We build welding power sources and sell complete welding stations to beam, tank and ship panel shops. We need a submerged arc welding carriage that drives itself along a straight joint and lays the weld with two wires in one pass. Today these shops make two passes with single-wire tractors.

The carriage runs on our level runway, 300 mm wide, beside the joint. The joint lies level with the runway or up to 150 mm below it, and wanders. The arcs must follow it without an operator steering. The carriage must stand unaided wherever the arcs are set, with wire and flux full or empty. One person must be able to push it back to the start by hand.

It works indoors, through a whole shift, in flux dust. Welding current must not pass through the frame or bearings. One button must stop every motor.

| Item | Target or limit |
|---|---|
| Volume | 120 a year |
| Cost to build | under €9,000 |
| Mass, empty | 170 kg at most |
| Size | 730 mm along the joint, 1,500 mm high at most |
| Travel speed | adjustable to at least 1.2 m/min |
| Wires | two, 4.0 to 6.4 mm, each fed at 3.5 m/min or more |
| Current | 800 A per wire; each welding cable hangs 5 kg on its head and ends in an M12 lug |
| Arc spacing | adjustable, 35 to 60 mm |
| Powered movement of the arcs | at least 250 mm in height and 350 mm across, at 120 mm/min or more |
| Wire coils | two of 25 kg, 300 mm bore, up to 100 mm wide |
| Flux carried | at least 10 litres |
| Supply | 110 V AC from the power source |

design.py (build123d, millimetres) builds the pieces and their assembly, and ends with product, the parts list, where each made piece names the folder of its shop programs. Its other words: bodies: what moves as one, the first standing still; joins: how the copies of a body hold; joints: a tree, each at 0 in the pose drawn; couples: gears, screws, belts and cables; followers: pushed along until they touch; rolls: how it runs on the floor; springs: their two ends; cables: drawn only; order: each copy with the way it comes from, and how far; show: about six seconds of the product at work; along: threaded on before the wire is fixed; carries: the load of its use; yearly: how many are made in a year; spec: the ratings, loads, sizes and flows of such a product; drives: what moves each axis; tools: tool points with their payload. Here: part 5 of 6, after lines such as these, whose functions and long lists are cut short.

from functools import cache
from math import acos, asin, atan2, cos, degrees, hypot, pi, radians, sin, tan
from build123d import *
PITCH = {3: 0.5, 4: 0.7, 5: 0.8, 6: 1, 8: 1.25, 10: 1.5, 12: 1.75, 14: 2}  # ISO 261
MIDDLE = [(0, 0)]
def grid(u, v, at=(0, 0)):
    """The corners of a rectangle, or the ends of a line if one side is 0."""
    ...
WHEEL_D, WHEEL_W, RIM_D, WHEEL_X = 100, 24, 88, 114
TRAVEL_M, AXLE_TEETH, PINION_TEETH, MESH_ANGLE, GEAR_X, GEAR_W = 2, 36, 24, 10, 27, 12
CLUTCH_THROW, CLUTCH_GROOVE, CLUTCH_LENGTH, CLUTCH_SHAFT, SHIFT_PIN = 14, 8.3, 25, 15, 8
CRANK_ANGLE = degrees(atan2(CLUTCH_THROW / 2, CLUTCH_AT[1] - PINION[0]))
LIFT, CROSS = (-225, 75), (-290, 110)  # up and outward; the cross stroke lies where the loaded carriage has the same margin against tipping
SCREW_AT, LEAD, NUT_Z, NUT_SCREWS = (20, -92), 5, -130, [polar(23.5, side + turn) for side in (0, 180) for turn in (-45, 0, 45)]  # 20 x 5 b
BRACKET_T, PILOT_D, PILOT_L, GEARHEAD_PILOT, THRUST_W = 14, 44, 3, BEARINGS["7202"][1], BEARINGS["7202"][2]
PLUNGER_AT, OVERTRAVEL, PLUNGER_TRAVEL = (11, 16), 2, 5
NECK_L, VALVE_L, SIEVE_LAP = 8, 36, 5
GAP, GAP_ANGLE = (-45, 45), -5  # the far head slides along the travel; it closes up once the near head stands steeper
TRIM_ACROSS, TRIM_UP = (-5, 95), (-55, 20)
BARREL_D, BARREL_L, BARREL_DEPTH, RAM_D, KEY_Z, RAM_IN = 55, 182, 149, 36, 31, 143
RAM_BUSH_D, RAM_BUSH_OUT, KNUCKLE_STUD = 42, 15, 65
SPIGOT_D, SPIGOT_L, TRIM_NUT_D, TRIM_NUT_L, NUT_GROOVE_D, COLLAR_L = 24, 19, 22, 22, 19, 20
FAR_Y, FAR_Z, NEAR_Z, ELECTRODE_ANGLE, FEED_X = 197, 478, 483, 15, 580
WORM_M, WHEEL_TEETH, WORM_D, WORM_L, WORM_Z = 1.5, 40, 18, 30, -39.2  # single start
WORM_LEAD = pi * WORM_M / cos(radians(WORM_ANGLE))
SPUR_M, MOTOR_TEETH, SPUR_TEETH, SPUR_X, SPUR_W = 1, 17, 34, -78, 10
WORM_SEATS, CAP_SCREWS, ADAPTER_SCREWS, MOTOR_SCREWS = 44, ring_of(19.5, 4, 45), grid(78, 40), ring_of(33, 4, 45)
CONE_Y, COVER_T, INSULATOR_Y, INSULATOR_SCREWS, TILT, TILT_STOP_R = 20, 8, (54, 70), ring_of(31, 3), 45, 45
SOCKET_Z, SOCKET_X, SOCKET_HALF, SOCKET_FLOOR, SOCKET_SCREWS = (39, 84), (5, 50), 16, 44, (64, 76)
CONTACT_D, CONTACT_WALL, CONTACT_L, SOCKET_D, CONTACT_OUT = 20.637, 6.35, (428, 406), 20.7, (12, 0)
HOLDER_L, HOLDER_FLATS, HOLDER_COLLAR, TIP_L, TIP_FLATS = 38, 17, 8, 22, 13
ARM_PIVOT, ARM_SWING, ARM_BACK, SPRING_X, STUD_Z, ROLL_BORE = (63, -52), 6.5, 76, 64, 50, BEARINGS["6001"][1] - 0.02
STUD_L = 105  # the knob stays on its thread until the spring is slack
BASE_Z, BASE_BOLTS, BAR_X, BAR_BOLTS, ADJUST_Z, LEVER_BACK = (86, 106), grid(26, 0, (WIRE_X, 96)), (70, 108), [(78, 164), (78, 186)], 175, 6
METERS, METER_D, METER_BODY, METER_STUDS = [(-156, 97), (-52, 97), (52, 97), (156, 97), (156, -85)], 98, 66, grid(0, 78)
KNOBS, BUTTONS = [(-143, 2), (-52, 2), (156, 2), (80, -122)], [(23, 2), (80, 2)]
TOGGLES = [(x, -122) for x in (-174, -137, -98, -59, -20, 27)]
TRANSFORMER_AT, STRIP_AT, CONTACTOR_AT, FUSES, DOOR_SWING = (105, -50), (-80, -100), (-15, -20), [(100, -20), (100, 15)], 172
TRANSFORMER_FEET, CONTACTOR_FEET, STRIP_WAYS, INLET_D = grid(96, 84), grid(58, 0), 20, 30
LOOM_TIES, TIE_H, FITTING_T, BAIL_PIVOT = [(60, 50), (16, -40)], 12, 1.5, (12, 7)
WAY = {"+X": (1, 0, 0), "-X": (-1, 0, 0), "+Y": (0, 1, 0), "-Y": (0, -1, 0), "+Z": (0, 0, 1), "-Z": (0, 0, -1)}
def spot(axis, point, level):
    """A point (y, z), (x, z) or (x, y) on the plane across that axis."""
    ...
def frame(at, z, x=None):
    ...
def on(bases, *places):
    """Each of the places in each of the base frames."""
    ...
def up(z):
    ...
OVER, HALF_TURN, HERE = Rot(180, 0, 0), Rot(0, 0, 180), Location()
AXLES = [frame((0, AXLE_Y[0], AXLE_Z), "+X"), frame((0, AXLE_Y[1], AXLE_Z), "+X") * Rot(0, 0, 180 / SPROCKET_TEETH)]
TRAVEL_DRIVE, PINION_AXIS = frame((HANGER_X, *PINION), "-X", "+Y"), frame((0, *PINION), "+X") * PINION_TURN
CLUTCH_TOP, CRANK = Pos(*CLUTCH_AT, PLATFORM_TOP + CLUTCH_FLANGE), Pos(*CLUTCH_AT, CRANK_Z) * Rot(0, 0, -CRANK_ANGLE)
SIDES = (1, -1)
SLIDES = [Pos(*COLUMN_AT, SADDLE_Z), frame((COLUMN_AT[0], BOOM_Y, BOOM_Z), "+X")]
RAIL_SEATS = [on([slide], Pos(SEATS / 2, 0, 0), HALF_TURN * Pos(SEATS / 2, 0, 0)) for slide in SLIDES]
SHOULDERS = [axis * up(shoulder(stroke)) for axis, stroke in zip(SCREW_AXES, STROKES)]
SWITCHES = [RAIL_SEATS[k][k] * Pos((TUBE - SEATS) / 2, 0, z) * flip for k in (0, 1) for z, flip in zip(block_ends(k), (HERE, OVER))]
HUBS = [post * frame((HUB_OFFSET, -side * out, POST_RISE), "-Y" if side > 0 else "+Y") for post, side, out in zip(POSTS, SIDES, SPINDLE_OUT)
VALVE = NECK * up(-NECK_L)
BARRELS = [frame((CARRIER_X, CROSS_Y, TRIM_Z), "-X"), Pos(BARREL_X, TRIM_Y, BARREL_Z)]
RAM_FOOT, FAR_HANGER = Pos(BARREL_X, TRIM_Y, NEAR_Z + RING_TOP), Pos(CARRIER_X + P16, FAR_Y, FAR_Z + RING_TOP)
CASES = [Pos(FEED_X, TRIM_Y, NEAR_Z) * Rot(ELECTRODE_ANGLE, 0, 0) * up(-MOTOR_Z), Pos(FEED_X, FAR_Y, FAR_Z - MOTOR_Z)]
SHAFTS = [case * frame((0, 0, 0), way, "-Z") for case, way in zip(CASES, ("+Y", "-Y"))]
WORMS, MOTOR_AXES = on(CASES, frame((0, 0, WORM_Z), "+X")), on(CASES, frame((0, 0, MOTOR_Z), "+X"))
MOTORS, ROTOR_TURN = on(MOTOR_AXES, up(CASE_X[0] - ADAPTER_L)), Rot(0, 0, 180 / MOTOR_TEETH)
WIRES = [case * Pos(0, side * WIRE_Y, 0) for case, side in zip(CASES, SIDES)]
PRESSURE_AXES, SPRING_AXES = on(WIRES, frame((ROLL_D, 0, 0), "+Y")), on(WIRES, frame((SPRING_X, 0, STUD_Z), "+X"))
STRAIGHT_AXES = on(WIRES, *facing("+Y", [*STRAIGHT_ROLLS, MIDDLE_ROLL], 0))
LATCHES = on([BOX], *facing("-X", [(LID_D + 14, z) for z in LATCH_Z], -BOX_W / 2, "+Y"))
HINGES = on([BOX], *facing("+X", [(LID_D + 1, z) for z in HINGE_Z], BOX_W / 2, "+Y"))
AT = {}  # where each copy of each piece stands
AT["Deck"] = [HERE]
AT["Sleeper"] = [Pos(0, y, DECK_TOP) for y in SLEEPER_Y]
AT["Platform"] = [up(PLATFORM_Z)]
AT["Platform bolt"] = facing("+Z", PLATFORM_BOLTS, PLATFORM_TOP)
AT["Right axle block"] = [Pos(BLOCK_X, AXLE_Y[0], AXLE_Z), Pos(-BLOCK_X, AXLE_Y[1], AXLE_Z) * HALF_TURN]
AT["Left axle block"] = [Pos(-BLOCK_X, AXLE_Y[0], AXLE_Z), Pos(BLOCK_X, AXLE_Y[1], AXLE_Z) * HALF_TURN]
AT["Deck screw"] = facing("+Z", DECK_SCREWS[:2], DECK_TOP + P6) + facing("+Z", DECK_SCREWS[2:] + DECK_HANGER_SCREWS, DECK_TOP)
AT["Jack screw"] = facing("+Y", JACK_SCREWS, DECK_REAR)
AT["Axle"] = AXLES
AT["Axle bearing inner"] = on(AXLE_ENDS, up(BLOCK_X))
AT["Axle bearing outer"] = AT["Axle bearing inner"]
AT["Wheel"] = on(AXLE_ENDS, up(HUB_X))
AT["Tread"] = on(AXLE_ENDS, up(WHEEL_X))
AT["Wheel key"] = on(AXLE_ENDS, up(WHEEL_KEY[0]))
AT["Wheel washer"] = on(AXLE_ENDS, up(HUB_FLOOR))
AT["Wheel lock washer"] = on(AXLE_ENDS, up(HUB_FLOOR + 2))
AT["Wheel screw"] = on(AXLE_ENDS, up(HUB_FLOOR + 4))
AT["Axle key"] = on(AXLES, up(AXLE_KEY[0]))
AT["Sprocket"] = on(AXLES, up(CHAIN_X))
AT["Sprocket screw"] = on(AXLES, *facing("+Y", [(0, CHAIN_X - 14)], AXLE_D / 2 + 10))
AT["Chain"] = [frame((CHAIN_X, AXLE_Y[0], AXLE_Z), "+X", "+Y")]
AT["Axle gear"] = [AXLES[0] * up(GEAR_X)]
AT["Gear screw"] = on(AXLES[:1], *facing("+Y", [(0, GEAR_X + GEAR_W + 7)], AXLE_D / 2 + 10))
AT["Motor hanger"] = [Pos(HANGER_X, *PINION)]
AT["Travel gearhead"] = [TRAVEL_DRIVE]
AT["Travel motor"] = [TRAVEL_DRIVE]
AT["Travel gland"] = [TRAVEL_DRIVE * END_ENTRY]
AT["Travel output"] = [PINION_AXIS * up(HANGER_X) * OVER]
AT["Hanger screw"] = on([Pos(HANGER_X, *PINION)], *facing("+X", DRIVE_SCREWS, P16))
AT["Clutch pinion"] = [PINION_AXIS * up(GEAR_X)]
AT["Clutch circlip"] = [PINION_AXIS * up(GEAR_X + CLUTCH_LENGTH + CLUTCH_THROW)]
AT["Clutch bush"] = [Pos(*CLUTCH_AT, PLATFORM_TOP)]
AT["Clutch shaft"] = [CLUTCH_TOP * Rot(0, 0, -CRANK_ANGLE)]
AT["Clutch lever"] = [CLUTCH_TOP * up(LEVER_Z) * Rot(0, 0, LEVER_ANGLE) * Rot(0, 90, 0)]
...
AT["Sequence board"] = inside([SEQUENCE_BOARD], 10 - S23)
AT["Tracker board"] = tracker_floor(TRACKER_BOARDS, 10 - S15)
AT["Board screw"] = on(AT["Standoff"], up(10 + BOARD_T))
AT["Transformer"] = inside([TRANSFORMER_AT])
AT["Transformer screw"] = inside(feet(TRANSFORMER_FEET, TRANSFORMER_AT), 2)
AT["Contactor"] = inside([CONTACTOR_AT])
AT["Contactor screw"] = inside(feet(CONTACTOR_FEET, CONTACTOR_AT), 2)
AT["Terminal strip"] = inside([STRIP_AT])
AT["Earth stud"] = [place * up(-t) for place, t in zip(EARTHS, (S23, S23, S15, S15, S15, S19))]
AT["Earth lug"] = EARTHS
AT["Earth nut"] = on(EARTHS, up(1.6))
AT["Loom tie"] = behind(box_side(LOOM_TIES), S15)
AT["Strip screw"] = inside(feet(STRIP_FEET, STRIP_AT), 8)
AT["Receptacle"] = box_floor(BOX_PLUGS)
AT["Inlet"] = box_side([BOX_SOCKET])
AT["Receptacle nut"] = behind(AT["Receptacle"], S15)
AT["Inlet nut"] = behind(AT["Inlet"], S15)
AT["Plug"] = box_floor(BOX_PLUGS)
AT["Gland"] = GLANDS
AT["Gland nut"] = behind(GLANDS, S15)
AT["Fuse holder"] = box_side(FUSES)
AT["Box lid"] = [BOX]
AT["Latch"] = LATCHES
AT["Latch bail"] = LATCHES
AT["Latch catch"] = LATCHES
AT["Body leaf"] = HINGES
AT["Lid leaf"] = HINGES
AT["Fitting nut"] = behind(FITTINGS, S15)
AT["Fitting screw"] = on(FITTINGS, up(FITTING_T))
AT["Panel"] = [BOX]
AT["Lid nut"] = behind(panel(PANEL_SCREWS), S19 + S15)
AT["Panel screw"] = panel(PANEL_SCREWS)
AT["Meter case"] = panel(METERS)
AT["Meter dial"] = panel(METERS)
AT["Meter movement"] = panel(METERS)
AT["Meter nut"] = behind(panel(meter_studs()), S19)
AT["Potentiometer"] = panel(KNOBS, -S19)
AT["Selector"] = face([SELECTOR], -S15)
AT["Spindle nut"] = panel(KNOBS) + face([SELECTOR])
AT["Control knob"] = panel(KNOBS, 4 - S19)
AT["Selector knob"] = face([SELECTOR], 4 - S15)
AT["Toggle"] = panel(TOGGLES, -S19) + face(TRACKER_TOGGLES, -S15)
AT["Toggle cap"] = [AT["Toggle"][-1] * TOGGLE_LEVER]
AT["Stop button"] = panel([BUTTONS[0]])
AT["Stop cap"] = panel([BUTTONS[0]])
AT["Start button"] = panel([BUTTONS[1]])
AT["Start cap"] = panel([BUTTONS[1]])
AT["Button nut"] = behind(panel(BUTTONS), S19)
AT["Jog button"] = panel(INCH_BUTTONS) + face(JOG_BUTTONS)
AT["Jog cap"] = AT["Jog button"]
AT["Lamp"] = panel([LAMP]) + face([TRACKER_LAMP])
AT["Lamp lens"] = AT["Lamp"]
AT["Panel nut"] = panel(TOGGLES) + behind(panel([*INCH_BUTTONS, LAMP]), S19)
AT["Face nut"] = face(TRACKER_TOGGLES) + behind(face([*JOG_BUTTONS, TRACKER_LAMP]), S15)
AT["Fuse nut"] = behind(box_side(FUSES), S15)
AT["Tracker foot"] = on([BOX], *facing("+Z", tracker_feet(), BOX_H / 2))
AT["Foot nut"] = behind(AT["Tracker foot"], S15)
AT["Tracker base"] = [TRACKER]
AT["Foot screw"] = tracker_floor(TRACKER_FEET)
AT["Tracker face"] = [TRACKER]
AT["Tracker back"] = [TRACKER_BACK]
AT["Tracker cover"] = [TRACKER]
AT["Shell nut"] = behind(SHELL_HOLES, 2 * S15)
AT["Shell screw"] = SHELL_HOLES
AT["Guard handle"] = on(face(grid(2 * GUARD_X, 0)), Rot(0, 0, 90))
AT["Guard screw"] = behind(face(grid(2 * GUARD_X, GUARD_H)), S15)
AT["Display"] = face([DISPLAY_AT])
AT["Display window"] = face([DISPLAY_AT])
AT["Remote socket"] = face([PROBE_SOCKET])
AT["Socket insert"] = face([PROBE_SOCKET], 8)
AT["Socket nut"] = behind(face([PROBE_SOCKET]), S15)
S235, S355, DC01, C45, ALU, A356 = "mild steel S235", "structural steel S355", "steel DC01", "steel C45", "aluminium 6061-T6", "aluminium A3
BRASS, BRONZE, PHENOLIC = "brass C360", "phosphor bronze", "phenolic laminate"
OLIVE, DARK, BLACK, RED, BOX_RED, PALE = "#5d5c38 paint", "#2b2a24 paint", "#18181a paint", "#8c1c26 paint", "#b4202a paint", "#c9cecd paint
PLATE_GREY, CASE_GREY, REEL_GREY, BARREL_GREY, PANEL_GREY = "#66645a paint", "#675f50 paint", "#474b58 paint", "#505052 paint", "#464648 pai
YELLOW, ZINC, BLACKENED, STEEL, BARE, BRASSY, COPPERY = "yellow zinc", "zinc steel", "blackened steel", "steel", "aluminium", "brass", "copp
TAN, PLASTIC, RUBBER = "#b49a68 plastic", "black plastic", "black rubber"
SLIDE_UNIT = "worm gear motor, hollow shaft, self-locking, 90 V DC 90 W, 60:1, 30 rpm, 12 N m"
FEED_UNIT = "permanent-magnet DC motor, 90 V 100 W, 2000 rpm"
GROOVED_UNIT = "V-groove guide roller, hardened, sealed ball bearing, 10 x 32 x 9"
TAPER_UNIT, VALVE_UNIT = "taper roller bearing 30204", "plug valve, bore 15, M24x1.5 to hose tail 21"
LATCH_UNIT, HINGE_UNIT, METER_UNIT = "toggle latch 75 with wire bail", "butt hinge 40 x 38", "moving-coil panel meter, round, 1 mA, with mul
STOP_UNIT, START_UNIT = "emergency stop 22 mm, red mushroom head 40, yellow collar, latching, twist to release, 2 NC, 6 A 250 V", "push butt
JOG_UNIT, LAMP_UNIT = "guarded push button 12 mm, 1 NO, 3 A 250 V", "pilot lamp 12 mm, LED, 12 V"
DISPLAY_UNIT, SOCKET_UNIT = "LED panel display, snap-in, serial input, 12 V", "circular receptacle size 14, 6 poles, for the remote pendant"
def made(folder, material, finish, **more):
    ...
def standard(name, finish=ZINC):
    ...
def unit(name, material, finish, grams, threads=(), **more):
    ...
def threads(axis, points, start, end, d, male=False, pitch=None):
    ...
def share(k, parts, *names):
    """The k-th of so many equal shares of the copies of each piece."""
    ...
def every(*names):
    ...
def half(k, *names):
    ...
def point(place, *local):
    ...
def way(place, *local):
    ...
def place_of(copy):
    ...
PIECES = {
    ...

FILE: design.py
    "Slide gland": standard("GLAND M12", PLASTIC),
    "Slide output": unit(SLIDE_UNIT, "steel", STEEL, 200),
    "Drive screw": standard("ISO4762 M6x60", BLACKENED),
    "Support housing": made("support_housing", ALU, OLIVE),
    "Support bearing inner": standard("BEARING 6002"),
    "Support bearing outer": standard("BEARING 6002"),
    "Support screw": standard("ISO4762 M6x25", BLACKENED),
    "Clamp packer": made("clamp_packer", ALU, BLACK),
    "Post clamp": made("post_clamp", ALU, "#7d7f88 paint"),
    "Clamp screw": standard("ISO4762 M6x50", BLACKENED),
    "Post screw": standard("ISO4762 M8x12", BLACKENED),
    "Reel post": made("reel_post", S355, YELLOW),
    "Front spindle": made("front_spindle", S235, YELLOW),
    "Rear spindle": made("rear_spindle", S235, YELLOW),
    "Reel spider": made("reel_spider", A356, REEL_GREY),
    "Reel bush": made("reel_bush", "acetal (POM)", "#4a80b8 plastic"),
    "Reel stud": made("reel_stud", ALU, REEL_GREY),
    "Stud nut": standard("ISO7040 M10", YELLOW),
    "Reel finger": made("reel_finger", A356, REEL_GREY),
    "Finger nut": standard("DIN1587 M10", BRASSY),
    "Drag washer": made("drag_washer", BRASS, BRASSY),
    "Drag spring": made("drag_spring", "spring steel", YELLOW),
    "Drag seat": unit("plain washer 13 x 28 x 2.5", "steel", ZINC, 9.5),
    "Drag nut": standard("ISO7040 M12"),
    "Post stand": made("post_stand", S235, OLIVE),
    "Stand screw": standard("ISO4026 M8x12", BLACKENED),
    "Stand pin": unit("slotted spring pin ISO 8752 6 x 36, heavy duty", "spring steel", BLACKENED, 4.8),
    "Hopper post": made("hopper_post", S355, YELLOW),
    "Clamp sleeve": made("clamp_sleeve", S235, YELLOW),
    "Clamp web": made("clamp_web", S235, YELLOW),
    "Sleeve screw": standard("ISO4026 M8x10", BLACKENED),
    "Hopper rod": made("hopper_rod", S235, YELLOW),
    "Hopper front": made("hopper_front", DC01, PALE),
    "Hopper side": made("hopper_side", DC01, PALE),
    "Hopper sleeve": made("hopper_sleeve", S235, PALE),
    "Hopper screw": standard("ISO4026 M4x8", BLACKENED),
    "Hopper neck": made("hopper_neck", S235, PALE, threads=threads("Z", MIDDLE, -NECK_L - 3, -NECK_L - 12, 24, True, 1.5)),
    "Sieve": made("sieve", "stainless steel 304", "stainless steel"),
    "Valve body": unit(VALVE_UNIT, "brass", BRASSY, 210, threads("Z", MIDDLE, 0, -13, 24, False, 1.5)),
    "Valve plug": unit(VALVE_UNIT, "brass", "nickel plated", 70),
    "Hose clip": unit("worm-drive hose clip 16-27, band 9", "stainless steel 304", "stainless steel", 12),
    "Carrier plate": made("carrier_plate", ALU, BLACK),
    "Carrier bolt": standard("ISO4762 M10x30", BLACKENED),
    "Ram bush": made("ram_bush", BRONZE, "bronze"),
    "Far hanger": made("far_hanger", ALU, BLACK),
    "Gap washer": standard("ISO7089 M8", BLACKENED),
    "Gap screw": standard("ISO4762 M8x30", BLACKENED),
    "Gap lug": made("gap_lug", S235, BLACK),
    "Gap lug screw": standard("ISO4762 M6x20", BLACKENED),
    "Setting screw": standard("ISO4017 M8x130", BLACKENED),
    "Setting nut": standard("ISO7040 M8"),
    "Far ring screw": standard("ISO4762 M8x45", BLACKENED),
    "Slide block": made("slide_block", ALU, BLACK),
    "Slide block screw": standard("ISO4762 M8x30", BLACKENED),
    "Cross barrel": made("trim_barrel", ALU, BLACK),
    "Trim barrel": made("trim_barrel", ALU, BARREL_GREY),
    "Cross ram": made("cross_ram", C45, BLACKENED),
    "Upright ram": made("upright_ram", C45, BLACKENED),
    "Trim nut": made("trim_nut", BRONZE, "bronze", threads=threads("Z", MIDDLE, 0, TRIM_NUT_L, 12)),
    "Trim nut screw": standard("ISO4026 M4x8", BLACKENED),
    "Trim screw": made("trim_screw", C45, STEEL, threads=threads("Z", MIDDLE, 20, RAM_IN, 12, True) + threads("Z", MIDDLE, BARREL_L + 16, BARREL_L + 35, 10, True)),
    "Trim collar": made("trim_collar", BRASS, "nickel plated"),
    "Cross knob": unit("star knob 50, M10 bush, cross-drilled 3", "bakelite", PLASTIC, 40, threads("Z", MIDDLE, 0, 20, 10)),
    "Upright knob": unit("star knob 60, M10 bush, cross-drilled 3", "bakelite", PLASTIC, 60, threads("Z", MIDDLE, 0, 20, 10)),
    "Knob pin": unit("slotted spring pin ISO 8752 3 x 16, heavy duty", "spring steel", BLACKENED, 0.5),
    "Ram key": made("ram_key", C45, BLACKENED),
    "Key screw": standard("ISO4762 M4x12", BLACKENED),
    "Cross lock": unit("clamping lever 45, M8x25", "brass", BRASSY, 45, threads("Z", MIDDLE, 0, -25, 8, True)),
    "Upright lock": unit("star knob 32, M8x25", "bakelite", PLASTIC, 25, threads("Z", MIDDLE, 0, -25, 8, True)),
    "Knuckle": made("knuckle", ALU, BARREL_GREY),
    "Knuckle knob": unit(f"star knob 50, M8x{KNUCKLE_STUD}", "bakelite", PLASTIC, 58, threads("Z", MIDDLE, 0, -KNUCKLE_STUD, 8, True)),
    "Ram pin": unit("slotted spring pin ISO 8752 6 x 40, heavy duty", "spring steel", BLACKENED, 5.3),
    "Ram foot": made("ram_foot", ALU, BLACK),
    "Near ring screw": standard("ISO4762 M8x25", BLACKENED),
    "Head ring": made("head_ring", ALU, CASE_GREY),
    "Ring clamp screw": standard("ISO4762 M6x30", BLACKENED),
    "Gearcase": made("gearcase", A356, CASE_GREY),
    "Grease nipple": unit("grease nipple DIN 71412 A, M6 x 1 taper", "steel", ZINC, 2.5, threads("Z", MIDDLE, 0, -6.5, 6, True)),
    "Angle stop": unit("slotted spring pin ISO 8752 6 x 20, heavy duty", "spring steel", BLACKENED, 2.7),
    "Gearcase cover": made("gearcase_cover", ALU, CASE_GREY),
    "Bearing cover": made("bearing_cover", ALU, CASE_GREY),
    "Cover seal": standard("ORING 72x2.5", RUBBER),
    "Cup shim": unit("shim ring 37 x 47 x 0.5, steel, DIN 988", "steel", ZINC, 2.6),
    "Cover screw": standard("ISO10642 M5x16", BLACKENED),
    "Feed shaft": made("feed_shaft", C45, STEEL),
    "Worm wheel": unit(f"stock worm wheel, throated, module {WORM_M}, {WHEEL_TEETH} teeth, single start, right hand, bore 20 H7 with keyway", BRONZE, "bronze", 388),
    "Worm wheel key": unit("parallel key DIN 6885 A 6x6x20", "steel C45", STEEL, 5.3),
    "Taper cone": unit(TAPER_UNIT, "bearing steel", STEEL, 80),
    "Taper cup": unit(TAPER_UNIT, "bearing steel", STEEL, 45),
    "Shaft seal": unit("shaft seal 20x35x7 NBR", "rubber NBR", RUBBER, 8),
    "Worm": made("worm", "alloy steel 42CrMo4", STEEL),
    "Worm bearing inner": standard("BEARING 6001"),
    "Worm bearing outer": standard("BEARING 6001"),
    "Worm spur": made("worm_spur", C45, STEEL),
    "Spur key": unit("parallel key DIN 6885 A 4x4x12", "steel C45", STEEL, 1.4),
    "Worm washer": unit("large washer ISO 7093 M5", "steel", ZINC, 1.5),
    "Worm lock washer": unit("spring lock washer M5, DIN 127 B, 5.1 x 9.2 x 1.2", "spring steel", ZINC, 0.4),
    "Worm screw": standard("ISO4762 M5x12", BLACKENED),
    "Worm cap": made("worm_cap", ALU, CASE_GREY),
    "Cap seal": standard("ORING 25x1.5", RUBBER),
    "Cap screw": standard("ISO4762 M4x14", BLACKENED),
    "Motor adapter": made("motor_adapter", ALU, BLACK),
    "Adapter screw": standard("ISO4762 M5x20", BLACKENED),
    "Feed motor": unit(FEED_UNIT, "steel", BLACK, 2900, threads("Z", MOTOR_SCREWS, 0, -10, 5)),
    "Brush cap": unit(FEED_UNIT, "bakelite", "#a8432a plastic", 8),
    "Feed rotor": unit(FEED_UNIT, "steel", STEEL, 1200),
    "Motor screw": standard("ISO4762 M5x20", BLACKENED),
    "Motor pinion": made("motor_pinion", C45, STEEL),
    "Pinion pin": unit("slotted spring pin ISO 8752 3 x 14, heavy duty", "spring steel", BLACKENED, 0.5),
    "Insulating ring": made("insulating_ring", PHENOLIC, TAN),
    "Insulator screw": standard("ISO4762 M5x16", BLACKENED),
    "Tilt stop": unit("slotted spring pin ISO 8752 6 x 14, heavy duty", "spring steel", BLACKENED, 1.9),
    "Roll hub": made("roll_hub", PHENOLIC, TAN),
    "Feed roll": made("feed_roll", "tool steel O1", STEEL),
    "Hub cap": made("hub_cap", PHENOLIC, TAN),
    "Hub washer": unit("large washer ISO 7093 M6", "steel", ZINC, 2.8),
    "Hub lock washer": unit("spring lock washer M6, DIN 127 B, 6.1 x 11.8 x 1.6", "spring steel", ZINC, 1.0),
    "Hub screw": standard("ISO4762 M6x20", BLACKENED),
    "Guide bracket": made("guide_bracket", ALU, RED, threads=threads("X", grid(0, 2 * STUD_Z), SOCKET_X[1], SOCKET_X[1] - 12, 8)),
    "Tilt clamp screw": standard("ISO4762 M6x25", BLACKENED),
    "Socket screw": standard("ISO4026 M6x12", BLACKENED),
    "Pressure arm": made("pressure_arm", ALU, RED),
    "Arm pivot": unit("shoulder screw 10 x 32, M8", "steel", BLACKENED, 32, threads("Z", MIDDLE, -32, -45, 8, True)),
    "Pressure roll": made("pressure_roll", "alloy steel 42CrMo4", STEEL),
    "Pressure bearing inner": standard("BEARING 6001"),
    "Pressure bearing outer": standard("BEARING 6001"),
    "Pressure sleeve": made("pressure_sleeve", C45, BLACKENED),
    "Pressure pin": standard("ISO2338 10x30"),
    "Spring stud": standard(f"ROD M8x{STUD_L}", YELLOW),
    "Pressure spring": made("pressure_spring", "spring steel", YELLOW),
    "Spring seat": unit("large washer ISO 7093 M8", "steel", ZINC, 6.2),
    "Pressure knob": unit("star knob 50, M8 through bush", "bakelite", PLASTIC, 38, threads("Z", MIDDLE, 0, 30, 8)),
    "Inlet guide": made("inlet_guide", C45, BLACKENED),
    "Straightener base": made("straightener_base", ALU, RED),
    "Straightener cheek": made("straightener_cheek", "aluminium 5052-H32", RED),
    "Straightener lever": made("straightener_lever", ALU, RED),
    "Straightener bar": made("straightener_bar", ALU, RED, threads=threads("Z", MIDDLE, *BAR_X, 8)),
    "Straightener screw": made("straightener_screw", BRASS, BRASSY, threads=threads("Z", MIDDLE, 0, 54, 8, True)),
    "Straightener roll inner": unit(GROOVED_UNIT, "bearing steel", STEEL, 9),
    "Straightener roll outer": unit(GROOVED_UNIT, "bearing steel", STEEL, 28),
    "Roll bush": made("roll_bush", BRASS, BRASSY),
    "Lever pin": standard("ISO2338 10x20"),
    "Straightener bolt": standard("ISO4762 M6x40", BLACKENED),
    "Straightener nut": standard("ISO7040 M6"),
    "Near contact tube": made("near_contact_tube", "copper", COPPERY, threads=threads("Z", MIDDLE, -CONTACT_L[0], 22 - CONTACT_L[0], 14)),
    "Far contact tube": made("far_contact_tube", "copper", COPPERY, threads=threads("Z", MIDDLE, -CONTACT_L[1], 22 - CONTACT_L[1], 14)),
    "Tube sleeve": made("tube_sleeve", PHENOLIC, TAN),
    "Tip holder": made("tip_holder", BRASS, BRASSY, threads=threads("Z", MIDDLE, 4, 18, 14, True) + threads("Z", MIDDLE, -HOLDER_L, 19 - HOLDER_L, 12)),
    "Contact tip": made("contact_tip", "copper", COPPERY, threads=threads("Z", MIDDLE, 3.5, 16, 12, True)),
    "Welding lug": made("welding_lug", BRASS, BRASSY),
    "Lug clamp screw": standard("ISO4762 M8x25", YELLOW),
    "Lug washer": standard("ISO7089 M12", YELLOW),
    "Lug bolt": standard("ISO4017 M12x25", YELLOW),
    "Flux clamp": made("flux_clamp", PHENOLIC, TAN),
    "Flux tube": made("flux_tube", "brass C260", BRASSY),
    "Flux screw": standard("ISO4026 M5x10", BLACKENED),
    "Flux tube screw": unit("nylon-tipped grub screw M5 x 10", "steel", BLACKENED, 0.9, threads("Z", MIDDLE, 0, -8.8, 5, True)),
    "Probe rod": made("probe_rod", "stainless steel 304", "stainless steel"),
    "Probe block": made("probe_block", BRASS, "nickel plated"),
    "Thumb screw": unit("knurled thumb screw DIN 464 M5x10", "steel", "nickel plated", 13, threads("Z", MIDDLE, 0, -10, 5, True)),
    "Probe": unit("seam tracking probe, two axes, 12 V, forked finger", "steel", "nickel plated", 210),
    "Probe boot": unit("rubber cable boot, bore 8.5 to 4", "rubber", "#b02a22 rubber", 2.5),
    "Post foot": made("post_foot", S235, OLIVE),
    "Post leg": made("post_leg", S235, OLIVE),
    "Leg screw": standard("ISO4762 M8x40", BLACKENED),
    "Leg nut": standard("ISO7040 M8"),
    "Box post": made("box_post", S235, OLIVE),
    "Post head": made("post_head", S235, OLIVE),
    "Box body": made("box_body", DC01, BOX_RED),
    "Gear plate": made("gear_plate", "galvanised steel DX51D", ZINC),
    "Box washer": standard("ISO7089 M6"),
    "Box bolt": standard("ISO4762 M6x12", BLACKENED),
    "Plate nut": standard("CLINCH M4"),
    "Standoff": standard("STANDOFF M3x10"),
    "Drive board": made("drive_board", "FR4", "green"),
    "Sequence board": made("sequence_board", "FR4", "green"),
    "Tracker board": made("tracker_board", "FR4", "green"),
    "Board screw": standard("ISO7045 M3x6"),
    "Transformer": unit("isolating transformer with regulated rectifier, 110 V AC to 90 V DC 7.5 A", "steel", DARK, 5400),
    "Transformer screw": standard("ISO7045 M4x8"),
    "Contactor": unit("sealed DC contactor with magnetic blow-out, 1 NO, 20 A 250 V DC, coil 12 V 3 W", "PA6-GF30", PLASTIC, 150),
    "Contactor screw": standard("ISO7045 M4x8"),
    "Terminal strip": unit(f"barrier terminal strip, {STRIP_WAYS} ways, 15 A 300 V", "bakelite", PLASTIC, 145),
    "Earth stud": standard("STUD M4x10"),
    "Earth lug": unit("bare ring terminal 2.5 mm2, M4", "copper", "tin", 1.2),
    "Earth nut": standard("ISO10511 M4"),
    "Loom tie": unit("self-adhesive tie mount 20 x 20, with cable tie", "PA6", PLASTIC, 2),
    "Strip screw": standard("ISO7045 M4x14"),
    "Receptacle": unit("circular receptacle size 18, 10 poles, 13 A", "aluminium", OLIVE, 35, threads("Z", MIDDLE, 0, -12, 24, True, 1.5) + threads("Z", MIDDLE, 4, 16, 22, True, 1.5)),
    "Inlet": unit("circular bayonet receptacle size 22, 19 poles, 13 A", "aluminium", OLIVE, 55, threads("Z", MIDDLE, 0, -12, INLET_D, True, 1.5)),
    "Receptacle nut": unit("panel nut M24x1.5", "brass", "nickel plated", 11.1, threads("Z", MIDDLE, 0, 4, 24, False, 1.5)),
    "Inlet nut": unit("panel nut M30x1.5", "brass", "nickel plated", 14.1, threads("Z", MIDDLE, 0, 4, INLET_D, False, 1.5)),
    "Plug": unit("circular plug size 18, 10 poles, 13 A, with cable clamp", "aluminium", OLIVE, 70, threads("Z", MIDDLE, 4, 16, 22, False, 1.5)),
    "Gland": standard("GLAND M12", PLASTIC),
    "Gland nut": unit("panel nut M12x1.5", "brass", "nickel plated", 2.1, threads("Z", MIDDLE, 0, 3, 12, False, 1.5)),
    "Fuse holder": unit("panel fuse holder with fuse 5x20, T 8 A 250 V", "bakelite", PLASTIC, 9, threads("Z", MIDDLE, 0, -12, 12, True, 1)),
    "Box lid": made("box_lid", DC01, BOX_RED),
    "Latch": unit(LATCH_UNIT, "steel", "chrome", 28),
    "Latch bail": unit(LATCH_UNIT, "steel", "chrome", 6),
    "Latch catch": unit("catch plate for a toggle latch 75", "steel", "chrome", 2.4),
    "Body leaf": unit(HINGE_UNIT, "steel", "chrome", 12),
    "Lid leaf": unit(HINGE_UNIT, "steel", "chrome", 9),
    "Fitting nut": standard("CLINCH M3"),
    "Fitting screw": standard("ISO7045 M3x5"),
    "Panel": made("panel", "aluminium 5052-H32", PANEL_GREY),
    "Lid nut": standard("CLINCH M3"),
    "Panel screw": standard("ISO7045 M3x6"),
    "Meter case": unit(METER_UNIT, "bakelite", PLASTIC, 130, threads("Z", METER_STUDS, 0, -9, 3, True)),
    "Meter dial": unit(METER_UNIT, "aluminium", "#e6ecfa paint", 15),
    "Meter movement": unit(METER_UNIT, "steel", "nickel plated", 8),
    "Meter nut": standard("ISO4032 M3"),
    "Potentiometer": unit("potentiometer 24 mm, 10k linear", "steel", STEEL, 20, threads("Z", MIDDLE, 0, 8, 10, True, 0.75)),
    "Selector": unit("rotary switch, 3 ways, 24 mm", "steel", STEEL, 22, threads("Z", MIDDLE, 0, 8, 10, True, 0.75)),
    "Spindle nut": unit("panel nut M10x0.75", "brass", "nickel plated", 1.2, threads("Z", MIDDLE, 0, 2, 10, False, 0.75)),
    "Control knob": unit("control knob 30, bore 6", "ABS", PLASTIC, 9),
    "Selector knob": unit("control knob 44, bore 6", "ABS", PLASTIC, 18),
    "Toggle": unit("toggle switch M12, DPDT, 10 A 250 V", "brass", "chrome", 26, threads("Z", MIDDLE, 0, 11, 12, True, 1)),
    "Toggle cap": unit("push-on cap for a toggle's lever", "silicone", "#2f9a58 rubber", 1),
    "Stop button": unit(STOP_UNIT, "zinc", "#e2b21c paint", 60, threads("Z", MIDDLE, 0, -14, 22, True, 1)),
    "Stop cap": unit(STOP_UNIT, "PC", "#d81e24 plastic", 20),
    "Start button": unit(START_UNIT, "zinc", "chrome", 50, threads("Z", MIDDLE, 0, -14, 22, True, 1)),
    "Start cap": unit(START_UNIT, "PC", "#5fc07c plastic", 5),
    "Button nut": unit("panel nut M22x1", "brass", "nickel plated", 8.5, threads("Z", MIDDLE, 0, 4, 22, False, 1)),
    "Jog button": unit(JOG_UNIT, "brass", BRASSY, 16, threads("Z", MIDDLE, 0, -10, 12, True, 1)),
    "Jog cap": unit(JOG_UNIT, "PC", PLASTIC, 1),
    "Lamp": unit(LAMP_UNIT, "brass", "chrome", 10, threads("Z", MIDDLE, 0, -10, 12, True, 1)),
    "Lamp lens": unit(LAMP_UNIT, "PC", "#c01820 plastic", 1),
    "Panel nut": unit("panel nut M12x1", "brass", "nickel plated", 1.7, threads("Z", MIDDLE, 0, 2.5, 12, False, 1)),
    "Face nut": unit("panel nut M12x1", "brass", "nickel plated", 1.7, threads("Z", MIDDLE, 0, 2.5, 12, False, 1)),
    "Fuse nut": unit("panel nut M12x1", "brass", "nickel plated", 1.7, threads("Z", MIDDLE, 0, 2.5, 12, False, 1)),
    "Tracker foot": unit("rubber buffer 24 x 19, M4 stud and bush", "rubber", RUBBER, 16, threads("Z", MIDDLE, 0, -8, 4, True) + threads("Z", MIDDLE, 19, 11, 4)),
    "Foot nut": standard("ISO10511 M4"),
    "Tracker base": made("tracker_base", DC01, BOX_RED),
    "Foot screw": standard("ISO7045 M4x8"),
    "Tracker face": made("tracker_face", DC01, PANEL_GREY),
    "Tracker back": made("tracker_back", DC01, BLACK),
    "Tracker cover": made("tracker_cover", DC01, BOX_RED),
    "Shell nut": standard("CLINCH M3"),
    "Shell screw": standard("ISO7045 M3x6"),
    "Guard handle": made("guard_handle", S235, "chrome"),
    "Guard screw": standard("ISO7045 M4x8"),
    "Display": unit(DISPLAY_UNIT, "ABS", "#9a9ea2 plastic", 45),
    "Display window": unit(DISPLAY_UNIT, "acrylic", "#0c0c0e plastic", 4),
    "Remote socket": unit(SOCKET_UNIT, "aluminium", "nickel plated", 22, threads("Z", MIDDLE, 0, -12, 20, True, 1)),
    "Socket insert": unit(SOCKET_UNIT, "PBT-GF30", "#2f7fd0 plastic", 2),
    "Socket nut": unit("panel nut M20x1", "brass", "nickel plated", 5.8, threads("Z", MIDDLE, 0, 3, 20, False, 1)),
}

BODIES = {
    "frame": every("Deck"),
    "front axle": half(0, "Axle", "Axle bearing inner", "Wheel key", "Wheel washer", "Wheel lock washer", "Wheel screw", "Axle key", "Sprocket", "Sprocket screw") + share(0, 4, "Wheel",
        "Tread") + every("Axle gear", "Gear screw"),
    "rear axle": half(1, "Axle", "Axle bearing inner", "Wheel key", "Wheel washer", "Wheel lock washer", "Wheel screw", "Axle key", "Sprocket", "Sprocket screw") + share(2, 4, "Wheel",
        "Tread"),
    "left front wheel": share(1, 4, "Wheel", "Tread"),
    "left rear wheel": share(3, 4, "Wheel", "Tread"),
    "travel shaft": every("Travel output", "Clutch circlip"),
    "clutch": every("Clutch pinion"),
    "clutch lever": every("Clutch shaft", "Clutch lever", "Clutch crank", "Crank pin", "Shift pin", "Clutch washer"),
    "boom": every("Boom", "Boom cap", "Boom flange", "Cross rail", "Cross rail screw", "Cross rail cap", "Buffer spacer", "Bumper", "Support housing", "Support bearing outer", "Support screw", "Post stand", "Stand screw",
        "Stand pin", "Hopper post", "Clamp sleeve", "Clamp web", "Sleeve screw", "Hopper rod", "Hopper front", "Hopper side", "Hopper sleeve", "Hopper screw", "Hopper neck", "Sieve",
        "Valve body", "Hose clip", "Carrier plate", "Carrier bolt", "Ram bush", "Gap lug", "Gap lug screw", "Slide block", "Slide block screw", "Cross barrel", "Cross lock") + share(1, 3, "Screw bracket") + share(2, 3, "Screw bracket") +
        half(1, "Buffer", "Limit switch", "Switch screw", "Thrust housing", "Thrust bearing outer", "Bearing sleeve", "Slide gearhead", "Slide motor", "Slide gland", "Drive screw") +
        half(0, "Ram key", "Key screw"),
    "saddle": every("Guide block", "Saddle plate", "Saddle cheek", "Cheek screw", "Block screw", "Nut yoke", "Yoke screw", "Lift ball nut", "Cross ball nut", "Nut screw"),
    "limit 1": share(0, 4, "Switch plunger"),
    "limit 2": share(1, 4, "Switch plunger"),
    "limit 3": share(2, 4, "Switch plunger"),
    "limit 4": share(3, 4, "Switch plunger"),
    "lift screw": every("Lift ball screw") + half(0, "Thrust bearing inner", "Screw lock nut", "Screw key", "Slide output"),
    "cross screw": every("Cross ball screw", "Support bearing inner") + half(1, "Thrust bearing inner", "Screw lock nut", "Screw key", "Slide output"),
    "front reel": half(0, "Reel spider", "Reel bush", "Reel stud", "Stud nut", "Reel finger", "Finger nut"),
    "rear reel": half(1, "Reel spider", "Reel bush", "Reel stud", "Stud nut", "Reel finger", "Finger nut"),
    "valve": every("Valve plug"),
    "gap setter": every("Setting screw", "Setting nut"),
    "far head": every("Far hanger", "Gap washer", "Gap screw", "Far ring screw") + half(1, "Head ring", "Ring clamp screw", "Gearcase", "Angle stop", "Gearcase cover", "Bearing cover",
        "Cover seal", "Cup shim", "Cover screw", "Taper cup", "Shaft seal", "Worm bearing outer", "Worm cap", "Cap seal", "Grease nipple", "Cap screw", "Motor adapter", "Adapter screw", "Feed motor", "Brush cap",
        "Motor screw", "Insulating ring", "Insulator screw", "Tilt stop"),
    "cross ram": every("Trim barrel", "Cross ram", "Upright lock", "Knuckle", "Knuckle knob") + half(0, "Trim nut", "Trim nut screw", "Ram pin") + half(1, "Ram key", "Key screw"),
    "upright ram": every("Upright ram", "Ram foot", "Near ring screw") + half(1, "Trim nut", "Trim nut screw", "Ram pin") + half(0, "Head ring", "Ring clamp screw"),
    "cross knob": half(0, "Trim screw", "Trim collar", "Knob pin") + every("Cross knob"),
    "upright knob": half(1, "Trim screw", "Trim collar", "Knob pin") + every("Upright knob"),
    "near head": half(0, "Gearcase", "Angle stop", "Gearcase cover", "Bearing cover", "Cover seal", "Cup shim", "Cover screw", "Taper cup", "Shaft seal", "Worm bearing outer", "Worm cap", "Cap seal", "Grease nipple",
        "Cap screw", "Motor adapter", "Adapter screw", "Feed motor", "Brush cap", "Motor screw", "Insulating ring", "Insulator screw", "Tilt stop"),
    "near feed": half(0, "Feed shaft", "Worm wheel", "Worm wheel key", "Taper cone", "Roll hub", "Feed roll", "Hub cap", "Hub washer", "Hub lock washer", "Hub screw"),
    "far feed": half(1, "Feed shaft", "Worm wheel", "Worm wheel key", "Taper cone", "Roll hub", "Feed roll", "Hub cap", "Hub washer", "Hub lock washer", "Hub screw"),
    "near worm": half(0, "Worm", "Worm bearing inner", "Worm spur", "Spur key", "Worm washer", "Worm lock washer", "Worm screw"),
    "far worm": half(1, "Worm", "Worm bearing inner", "Worm spur", "Spur key", "Worm washer", "Worm lock washer", "Worm screw"),
    "near rotor": half(0, "Feed rotor", "Motor pinion", "Pinion pin"),
    "far rotor": half(1, "Feed rotor", "Motor pinion", "Pinion pin"),
    "near guide": half(0, "Guide bracket", "Tube sleeve", "Tilt clamp screw", "Socket screw", "Arm pivot", "Spring stud", "Pressure spring", "Spring seat", "Pressure knob", "Inlet guide",
        "Straightener base", "Straightener cheek", "Straightener lever", "Straightener bar", "Straightener screw", "Straightener roll inner", "Roll bush", "Lever pin", "Straightener bolt",
        "Straightener nut", "Tip holder", "Contact tip", "Welding lug", "Lug clamp screw", "Lug washer", "Lug bolt") + every("Near contact tube"),
    "far guide": half(1, "Guide bracket", "Tube sleeve", "Tilt clamp screw", "Socket screw", "Arm pivot", "Spring stud", "Pressure spring", "Spring seat", "Pressure knob", "Inlet guide",
        "Straightener base", "Straightener cheek", "Straightener lever", "Straightener bar", "Straightener screw", "Straightener roll inner", "Roll bush", "Lever pin", "Straightener bolt",
        "Straightener nut", "Tip holder", "Contact tip", "Welding lug", "Lug clamp screw", "Lug washer", "Lug bolt") + every("Far contact tube", "Flux clamp", "Flux tube", "Flux screw",
        "Flux tube screw", "Probe rod", "Probe block", "Thumb screw", "Probe", "Probe boot"),
    "near arm": half(0, "Pressure arm", "Pressure bearing inner", "Pressure sleeve", "Pressure pin"),
    "far arm": half(1, "Pressure arm", "Pressure bearing inner", "Pressure sleeve", "Pressure pin"),
    "near pressure roll": half(0, "Pressure roll", "Pressure bearing outer"),
    "far pressure roll": half(1, "Pressure roll", "Pressure bearing outer"),
    "straightener roll 1": share(0, 6, "Straightener roll outer"),
    "straightener roll 2": share(1, 6, "Straightener roll outer"),
    "straightener roll 3": share(2, 6, "Straightener roll outer"),
    "straightener roll 4": share(3, 6, "Straightener roll outer"),
    "straightener roll 5": share(4, 6, "Straightener roll outer"),
    "straightener roll 6": share(5, 6, "Straightener roll outer"),
    "door": share(2, 3, "Earth stud", "Earth lug", "Earth nut") + half(1, "Loom tie", "Fitting nut", "Fitting screw") + every("Box lid", "Latch catch", "Lid leaf", "Panel", "Lid nut",
        "Panel screw", "Meter case", "Meter dial", "Meter movement", "Meter nut", "Potentiometer", "Control knob", "Stop button", "Stop cap", "Start button", "Start cap", "Button nut",
        "Panel nut") + every("Spindle nut")[:len(KNOBS)] + every("Toggle")[:len(TOGGLES)] + half(0, "Jog button", "Jog cap", "Lamp", "Lamp lens"),
    "lower bail": half(0, "Latch bail"),
    "upper bail": half(1, "Latch bail"),
}


def pairs(a, b, how):
    """Joins each copy of a to its share of the copies of b, or the other way round."""
    first, second = every(a), every(b)
    count = max(len(first), len(second))
    return [[first[k * len(first) // count], second[k * len(second) // count], how] for k in range(count)]


JOINS = [
    # MAG fillet welds; the hopper's corners are TIG welded
    *[join for a, b in (("Sleeper", "Deck"), ("Column", "Column foot"), ("Column cap", "Column"), ("Boom cap", "Boom"), ("Boom flange", "Boom"), ("Post stand", "Boom"), ("Box post", "Post foot"),
                        ("Post leg", "Post foot"), ("Post head", "Box post"), ("Clamp sleeve", "Clamp web"), ("Hopper side", "Hopper sleeve"),
                        ("Hopper front", "Hopper neck"), ("Hopper side", "Hopper neck")) for join in pairs(a, b, "weld")],
    ["Reel post-1", "Front spindle-1", "weld"], ["Reel post-2", "Rear spindle-1", "weld"],
    ["Screw bracket-1", "Column-1", "weld"], ["Screw bracket-2", "Boom-1", "weld"], ["Screw bracket-3", "Boom-1", "weld"],
    *[[a, b, "weld"] for a in every("Hopper front") for b in every("Hopper side")],
    *[join for a, b in (("Axle bearing inner", "Axle"), ("Clutch bush", "Platform"), ("Clutch lever", "Clutch shaft"), ("Crank pin", "Clutch crank"), ("Shift pin", "Clutch crank"),
                        ("Lift rail cap", "Lift rail"), ("Cross rail cap", "Cross rail"), ("Support bearing inner", "Cross ball screw"), ("Ram bush", "Carrier plate"), ("Reel bush", "Reel spider"), ("Stand pin", "Post stand"), ("Knob pin", "Trim screw"), ("Angle stop", "Gearcase"),
                        ("Taper cone", "Feed shaft"), ("Shaft seal", "Bearing cover"), ("Pinion pin", "Motor pinion"), ("Tilt stop", "Insulating ring"), ("Pressure bearing outer", "Pressure roll"),
                        ("Pressure bearing inner", "Pressure sleeve"), ("Pressure pin", "Pressure arm"), ("Inlet guide", "Straightener base"), ("Lever pin", "Straightener lever"),
                        ("Probe boot", "Probe"), ("Control knob", "Potentiometer"), ("Selector knob", "Selector"), ("Plate nut", "Gear plate"), ("Lid nut", "Box lid")) for join in pairs(a, b, "press")],
    ["Toggle cap-1", "Toggle-8", "press"], ["Trim nut-1", "Cross ram-1", "press"], ["Trim nut-2", "Upright ram-1", "press"], ["Ram pin-1", "Knuckle-1", "press"], ["Ram pin-2", "Ram foot-1", "press"],
    ["Tube sleeve-1", "Near contact tube-1", "press"], ["Tube sleeve-2", "Far contact tube-1", "press"],
    *[[f"Straightener roll inner-{3 * k}", f"Lever pin-{k}", "press"] for k in (1, 2)],
    *[[copy, "Gear plate-1" if k < 16 else "Tracker base-1", "press"] for k, copy in enumerate(every("Standoff"))],
    *[[copy, sheet, "press"] for k, sheet in enumerate(("Box body-1", "Box lid-1")) for copy in half(k, "Fitting nut")],
    *[[copy, sheet, "press"] for k, sheet in enumerate(("Tracker face-1", "Tracker back-1")) for copy in every("Shell nut")[k::2]],
    *[[copy, f"{sheet}-1", "press"] for copy, sheet in zip(every("Earth stud"), ("Gear plate", "Gear plate", "Tracker base", "Box body", "Box lid", "Panel"))],
    *pairs("Tread", "Wheel", "glue"), ["Loom tie-1", "Box body-1", "glue"], ["Loom tie-2", "Box lid-1", "glue"],
    *pairs("Meter movement", "Meter dial", "glue"), *pairs("Meter dial", "Meter case", "glue"), *pairs("Display window", "Display", "glue"),  # these come fitted in the bought units
    ["Welding lug-1", "Near contact tube-1", "clamp"], ["Welding lug-2", "Far contact tube-1", "clamp"], ["Head ring-2", "Motor adapter-2", "clamp"],
    ["Display-1", "Tracker face-1", "snap"], ["Clutch circlip-1", "Travel output-1", "snap"], ["Deck grommet-1", "Deck-1", "snap"],
    *[["Sieve-1", wall, "rests"] for wall in every("Hopper front", "Hopper side")],
]


def joint(name, kind, base, body, place, **more):
    return {"name": name, "type": kind, "on": base, "moves": body, "at": point(place), "axis": way(place), **more}


def turns(trim, d=12):
    return [round(360 * end / PITCH[d]) for end in trim]


HEADS, BAILS, LEVER_SWING = ("near", "far"), ("lower bail", "upper bail"), round(2 * CRANK_ANGLE, 1)
TILT_AXES = on(WIRES, frame((0, 0, 0), "+Y"))
# Reel posts, hopper, probe, straighteners, pressure knobs, contact tubes and the far head's angle are set by their screws, and stand as set
JOINTS = [
    joint("travel", "hinge", "frame", "front axle", AXLES[0]),
    joint("rear axle", "hinge", "frame", "rear axle", AXLES[1]),
    *[joint(name, "hinge", "frame", name, axle * up(-WHEEL_X)) for name, axle in zip(("left front wheel", "left rear wheel"), AXLES)],  # each is keyed fast to its axle
    joint("travel shaft", "hinge", "frame", "travel shaft", PINION_AXIS),
    joint("clutch", "slide", "travel shaft", "clutch", PINION_AXIS * up(GEAR_X), range=[0, CLUTCH_THROW]),
    joint("clutch lever", "hinge", "frame", "clutch lever", CLUTCH_TOP, range=[0, LEVER_SWING], holds_by=["Clutch washer-1", "Clutch bush-1"]),
    joint("lift", "slide", "frame", "saddle", SLIDES[0], range=LIFT),  # the lower part is for work that lies below the wheels, beside a beam or bench that they run on
    joint("lift screw", "hinge", "frame", "lift screw", SHOULDERS[0]),
    joint("cross", "slide", "saddle", "boom", SLIDES[1], range=CROSS),
    joint("cross screw", "hinge", "boom", "cross screw", SHOULDERS[1]),
    joint("electrode gap", "slide", "boom", "far head", FAR_HANGER * frame((0, 0, 0), "+Y"), range=GAP, after={"electrode angle": GAP_ANGLE}, holds_by=["Gap washer-1", "Carrier plate-1"]),

    joint("gap setter", "hinge", "boom", "gap setter", AT["Setting screw"][0], range=turns((-GAP[1], -GAP[0]), 8), after={"electrode angle": GAP_ANGLE}, holds_by=["Gap washer-1", "Carrier plate-1"]),
    joint("horizontal trim", "slide", "boom", "cross ram", BARRELS[0] * OVER, range=TRIM_ACROSS, holds_by=["Cross lock-1", "Cross ram-1"]),
    joint("cross knob", "hinge", "boom", "cross knob", BARRELS[0], range=turns(TRIM_ACROSS), holds_by=["Cross lock-1", "Cross ram-1"]),
    joint("vertical trim", "slide", "cross ram", "upright ram", BARRELS[1], range=TRIM_UP, after={"lift": 30}, holds_by=["Upright lock-1", "Upright ram-1"]),
    joint("upright knob", "hinge", "cross ram", "upright knob", BARRELS[1], range=turns((-TRIM_UP[1], -TRIM_UP[0])), after={"lift": 30}, holds_by=["Upright lock-1", "Upright ram-1"]),
    joint("electrode angle", "hinge", "upright ram", "near head", MOTORS[0], range=[-ELECTRODE_ANGLE, 0], holds_by=["Head ring-1", "Motor adapter-1"]),
    *[entry for k, head in enumerate(HEADS) for entry in (
        joint(f"{head} feed", "hinge", f"{head} head", f"{head} feed", SHAFTS[k]),
        joint(f"{head} worm", "hinge", f"{head} head", f"{head} worm", WORMS[k]),
        joint(f"{head} rotor", "hinge", f"{head} head", f"{head} rotor", MOTORS[k]),
        joint(f"{head} tilt", "hinge", f"{head} head", f"{head} guide", TILT_AXES[k], range=[0, TILT], holds_by=[f"Guide bracket-{k + 1}", f"Insulating ring-{k + 1}"]),
        joint(f"{head} pressure arm", "hinge", f"{head} guide", f"{head} arm", WIRES[k] * frame(spot("Y", ARM_PIVOT, 0), "+Y"), range=[0, ARM_SWING]),
        joint(f"{head} pressure roll", "hinge", f"{head} arm", f"{head} pressure roll", PRESSURE_AXES[k]))],
    *[joint(f"straightener roll {k + 1}", "hinge", f"{HEADS[k // 3]} guide", f"straightener roll {k + 1}", axis) for k, axis in enumerate(STRAIGHT_AXES)],
    *[joint(name, "hinge", "frame", name, HUBS[k], holds_by=[f"Drag washer-{k + 1}", f"Reel bush-{2 * k + 2}"]) for k, name in enumerate(("front reel", "rear reel"))],
    *[joint(f"limit {k + 1}", "slide", ("frame", "boom")[k // 2], f"limit {k + 1}", switch * Pos(*PLUNGER_AT, 0) * OVER, range=[0, PLUNGER_TRAVEL]) for k, switch in enumerate(SWITCHES)],
    joint("flux valve", "hinge", "boom", "valve", VALVE * frame((0, 0, -26), "+Y"), range=[0, 90], holds_by=["Valve body-1", "Valve plug-1"]),
    *[joint(name, "hinge", "frame", name, LATCHES[k] * frame(spot("Y", BAIL_PIVOT, 0), "+Y"), range=[0, 90], holds_by=[f"Latch-{k + 1}", f"Latch bail-{k + 1}"])
      for k, name in enumerate(BAILS)],  # the latch's lever lifts first and slackens the bail
    joint("door", "hinge", "frame", "door", HINGES[0] * frame((0, 0, 3.1), "+Y"), range=[0, DOOR_SWING], after={name: 90 for name in BAILS}, holds_by="hand"),
]

COUPLES = [
    {"follows": "travel shaft", "drive": "travel", "ratio": -AXLE_TEETH / PINION_TEETH, "between": ["Clutch pinion-1", "Axle gear-1"]},
    {"follows": "clutch", "drive": "clutch lever", "ratio": CLUTCH_THROW / LEVER_SWING, "between": ["Clutch pinion-1", "Shift pin-1"]},  # the pin swings on an arc in the pinion's groove
    {"follows": "rear axle", "drive": "travel", "between": ["Sprocket-2", "Sprocket-1"], "belt": "Chain-1"},
    {"follows": "left front wheel", "drive": "travel", "ratio": 1, "between": ["Wheel-2", "Wheel key-2"]},
    {"follows": "left rear wheel", "drive": "rear axle", "ratio": 1, "between": ["Wheel-4", "Wheel key-4"]},
    {"follows": "lift screw", "drive": "lift", "ratio": -360 / LEAD, "between": ["Lift ball screw-1", "Lift ball nut-1"], "unit": True},
    {"follows": "cross screw", "drive": "cross", "ratio": 360 / LEAD, "between": ["Cross ball screw-1", "Cross ball nut-1"], "unit": True},
    {"follows": "horizontal trim", "drive": "cross knob", "ratio": PITCH[12] / 360, "between": ["Trim nut-1", "Trim screw-1"]},
    {"follows": "vertical trim", "drive": "upright knob", "ratio": -PITCH[12] / 360, "between": ["Trim nut-2", "Trim screw-2"]},
    {"follows": "electrode gap", "drive": "gap setter", "ratio": -PITCH[8] / 360, "between": ["Far hanger-1", "Setting screw-1"]},
    *[entry for k, head in enumerate(HEADS, 1) for entry in (
        {"follows": f"{head} worm", "drive": f"{head} feed", "ratio": SIDES[k - 1] * WHEEL_TEETH, "between": [f"Worm-{k}", f"Worm wheel-{k}"]},
        {"follows": f"{head} rotor", "drive": f"{head} worm", "ratio": -SPUR_TEETH / MOTOR_TEETH, "between": [f"Motor pinion-{k}", f"Worm spur-{k}"]},
        {"follows": f"{head} pressure roll", "drive": f"{head} feed", "between": [f"Pressure roll-{k}", f"Feed roll-{k}"], "friction": True})],  # the wire between them turns it
]


def put(copies, direction=None, travel=60, **more):
    """Steps for copies that don't touch each other; without a direction each comes along its own z."""
    ways = {}
    for copy in every(copies) if isinstance(copies, str) else copies:
        ways.setdefault(tuple(WAY.get(direction, direction) if direction else way(place_of(copy))), []).append(copy)
    return [{"put": names, "from": list(key), "travel": travel, **more} for key, names in ways.items()]


def first(copies):
    return [{"put": every(copies) if isinstance(copies, str) else copies}]


def group(name, steps, direction, travel, **more):
    return [{"group": name, "steps": steps}, {"put": [f"@{name}"], "from": list(WAY.get(direction, direction)), "travel": travel, **more}]


def toward(place, *local):
    return tuple(way(place, *local))


def both(name, number):
    return [f"{name} inner-{number}", f"{name} outer-{number}"]


def axle_steps(k):
    one, key_way = lambda *names: half(k, *names), toward(AXLES[k], 1, 0, 0)
    steps = first(one("Axle")) + put(one("Axle key"), key_way, 20)
    if k == 0:
        steps += put("Axle gear", "+X", 120) + put("Gear screw", travel=20)
    steps += put(one("Sprocket"), "+X", 90) + put(one("Sprocket screw"), travel=20)
    for end, (out, bearer) in enumerate(zip(("+X", "-X"), (("Right", "Left"), ("Left", "Right"))[k])):
        n = 2 * k + end + 1
        steps += put(both("Axle bearing", n), out) + put([f"Wheel key-{n}"], key_way, 60) + put([f"{bearer} axle block-{k + 1}"], out)
        steps += group(f"wheel {n}", first([f"Wheel-{n}"]) + put([f"Tread-{n}"], out, 40), out, 50) + put([f"Wheel washer-{n}"], out, 30) + put([f"Wheel lock washer-{n}"], out, 30) + put([f"Wheel screw-{n}"], out, 40)
    return steps


def screw_steps(k):
    name, one, axis = ("Lift", "Cross")[k], lambda *names: half(k, *names), toward(SLIDES[k])
    steps = first([f"{name} ball screw-1", f"{name} ball nut-1"]) + put(one("Nut yoke"), axis, 420) + put(one("Nut screw"), travel=30) + put(one("Thrust housing"), axis, 80)
    steps += put(both("Thrust bearing", 2 * k + 1), axis, 80) + put(both("Thrust bearing", 2 * k + 2), axis, 80) + put(one("Screw lock nut"), axis) + put(one("Bearing sleeve"), axis)
    steps += put(one("Screw key"), toward(SLIDES[k], 1, 0, 0), 30) + put(one("Slide gearhead", "Slide motor", "Slide output"), axis) + put(one("Slide gland"), travel=20)
    if k:
        steps += put(both("Support bearing", 1), "-X", 30) + put("Support housing", "-X", 30)
    return steps


def slide_steps(k):
    """The cheeks go on the blocks before the saddle plate ties them, so they take the span that the rails give."""
    one, name, axis = lambda *names: half(k, *names), ("Lift", "Cross")[k], toward(SLIDES[k], 0, 0, 1 - 2 * k)
    steps = [step for n in (0, 1) for step in put([f"{name} rail-{n + 1}"], toward(RAIL_SEATS[k][n], 1, 0, 0), 30)] + sequence(f"{name} rail screw", f"{name} rail cap", travel=30)
    blocks = one("Guide block")
    steps += put(blocks[k::2], axis, 520) + put(blocks[1 - k::2], axis, 520) + put(("Buffer post", "Buffer spacer")[k], travel=20) + put(one("Buffer"), travel=20)
    steps += put(one("Limit switch", "Switch plunger"), toward(RAIL_SEATS[k][k], 1, 0, 0), 30) + put(one("Switch screw"), travel=30)
    return steps + [step for cheek in one("Saddle cheek") for step in put([cheek], toward(place_of(cheek), 1, 0, 0), 30)] + put(one("Block screw"), travel=30)


def drive_steps(k):
    """The screw comes into its brackets from the side; then the housings' spigots go into their bores."""
    name, path = ("lift drive", "cross drive")[k], [[(PILOT_L + 0.5) * v for v in toward(SLIDES[k])], [90 * v for v in toward(SLIDES[k], 0, -1, 0)]]
    return [{"group": name, "steps": screw_steps(k)}, {"put": [f"@{name}"], "path": path}] + put(half(k, "Drive screw"), travel=61) + put(half(k, "Yoke screw"), travel=40)


def reel_steps(k):
    one, out = lambda *names: half(k, *names), toward(HUBS[k])
    spider = first(one("Reel spider")) + put(one("Reel bush"), travel=30) + put(one("Reel stud")) + put(one("Stud nut"), travel=20) + put(one("Reel finger"), travel=40) + put(one("Finger nut"), travel=20)
    return group(f"reel {k + 1}", spider, out, 170) + [step for name in ("Drag washer", "Drag spring", "Drag seat", "Drag nut") for step in put(one(name))]


def trim_steps(k, barrel, ram):
    one, mouth = lambda *names: half(k, *names), toward(BARRELS[k], 0, 0, -1)
    steps = put([barrel], toward(BARRELS[k]), 80) + put(one("Trim screw"), mouth, 230) + put(one("Trim collar")) + put(("Cross knob", "Upright knob")[k]) + put(one("Knob pin"), travel=30)
    steps += group(f"ram {k + 1}", first([ram]) + put(one("Trim nut"), travel=40) + put(one("Trim nut screw"), travel=20), mouth, 150)
    return steps + put(one("Ram key"), travel=30) + put(one("Key screw"), travel=20)


def worm_end(n):
    return [step for name in ("Worm washer", "Worm lock washer", "Worm screw") for step in put([f"{name}-{n}"], travel=30)]


def head_steps(k):
    one, n = lambda *names: half(k, *names), k + 1
    out, back, right, left, top, down = toward(SHAFTS[k]), toward(SHAFTS[k], 0, 0, -1), *(toward(CASES[k], *WAY[w]) for w in ("+X", "-X", "+Z", "-Z"))
    plus_y = toward(CASES[k], 0, 1, 0)
    shaft = first(one("Feed shaft")) + put(one("Worm wheel key"), down, 20) + put(one("Worm wheel"), out, 120)
    shaft += put([f"Taper cone-{2 * n - 1}", f"Taper cup-{2 * n - 1}"], out, 90) + put([f"Taper cone-{2 * n}", f"Taper cup-{2 * n}"], back, 30)
    worm = first(one("Worm")) + put(both("Worm bearing", 3 * n - 1), right, 30) + put(both("Worm bearing", 3 * n), right, 30) + worm_end(2 * n)
    motor = first(one("Feed motor", "Brush cap", "Feed rotor")) + put(one("Motor pinion"), travel=40) + put(one("Pinion pin"), travel=30) + put(one("Motor adapter"), travel=70) + put(one("Motor screw"), travel=40) + put(one("Head ring"), right)
    roll = first(one("Pressure roll")) + put(both("Pressure bearing", n), plus_y, 20) + put(one("Pressure sleeve"), travel=20)
    arm = first(one("Pressure arm")) + group(f"pressure roll {n}", roll, right, 70) + put(one("Pressure pin"), travel=40)
    lever = first(one("Straightener lever")) + put(both("Straightener roll", 3 * n), right, 50) + put(one("Lever pin"), travel=30)
    bolts, bushes = one("Straightener bolt"), one("Roll bush")
    straightener = first([f"Straightener cheek-{2 * n}"]) + put(bolts) + group(f"inlet {n}", first(one("Straightener base")) + put(one("Inlet guide"), down, 40), plus_y, 50)
    straightener += put(bushes[1::2], plus_y) + put(both("Straightener roll", 3 * n - 2), plus_y) + put(both("Straightener roll", 3 * n - 1), plus_y) + put(bushes[::2], plus_y)
    straightener += group(f"lever {n}", lever, plus_y, 50) + put(one("Straightener bar"), plus_y) + put([f"Straightener cheek-{2 * n - 1}"], plus_y, 30) + put(one("Straightener nut"), travel=20) + put(one("Straightener screw"))
    steps = first(one("Gearcase")) + put(one("Angle stop"), travel=30) + group(f"feed shaft {n}", shaft, out, 90)
    steps += group(f"worm {n}", worm, right, 160, lead=WORM_LEAD, at=point(WORMS[k])) + put(one("Grease nipple"), travel=20)
    steps += group(f"worm cap {n}", first(one("Worm cap")) + put(one("Cap seal"), left, 10), right, 20) + put(one("Cap screw"), travel=20)
    steps += put(both("Worm bearing", 3 * n - 2), left)
    steps += [{"put": one("Spur key"), "path": [[5 * v for v in top], [50 * v for v in left]]}] + put(one("Worm spur"), left) + worm_end(2 * n - 1)
    steps += group(f"motor {n}", motor, left, 40) + put(one("Adapter screw"), travel=170) + put(one("Ring clamp screw"), travel=40)
    steps += group(f"plain cover {n}", first(one("Gearcase cover")) + put([f"Cover seal-{2 * n}"], out, 20) + put(one("Cup shim"), out, 30), back, 30)
    steps += group(f"bearing cover {n}", first(one("Bearing cover")) + put([f"Cover seal-{2 * n - 1}"], back, 20), out, 90)
    steps += put(one("Cover screw"), travel=30) + put(one("Shaft seal")) + put(one("Insulating ring"), travel=70) + put(one("Insulator screw"), travel=40) + put(one("Tilt stop"), travel=30)
    steps += put(one("Guide bracket"), out) + put(one("Tilt clamp screw"), travel=30) + put(one("Roll hub"), travel=40) + put(one("Feed roll"), travel=40) + put(one("Hub cap"), travel=20)
    steps += put(one("Hub washer"), travel=20) + put(one("Hub lock washer"), travel=20) + put(one("Hub screw"), travel=20) + group(f"arm {n}", arm, right, 60) + put(one("Arm pivot")) + put(one("Spring stud"))
    steps += put(one("Pressure spring"), travel=90) + put(one("Spring seat"), travel=40) + put(one("Pressure knob"), travel=40) + group(f"straightener {n}", straightener, top, 50)
    steps += group(f"contact tube {n}", first(("Near contact tube", "Far contact tube")[k]) + put(one("Tube sleeve"), top, 60), down, 60) + put(one("Socket screw"), travel=20) + put(one("Welding lug"), down, 350) + put(one("Lug clamp screw"), travel=30) + put(one("Lug washer"), travel=20) + put(one("Lug bolt"), travel=30)
    if k:
        steps += put("Flux clamp", "-Z", 140) + put("Flux tube", "-Z", 80) + put(["Probe rod-1"], travel=40) + sequence("Flux screw", "Flux tube screw", travel=20)
        steps += put(["Probe block-1"], "+Y", 50) + put(["Probe rod-2"], "-Z", 100) + put(["Probe block-2"], "-Z", 40) + put("Probe", "+Y", 40) + put("Probe boot", travel=30) + put("Thumb screw", travel=20)
    return steps + put(one("Tip holder"), down, 30) + put(one("Contact tip"), down, 30)
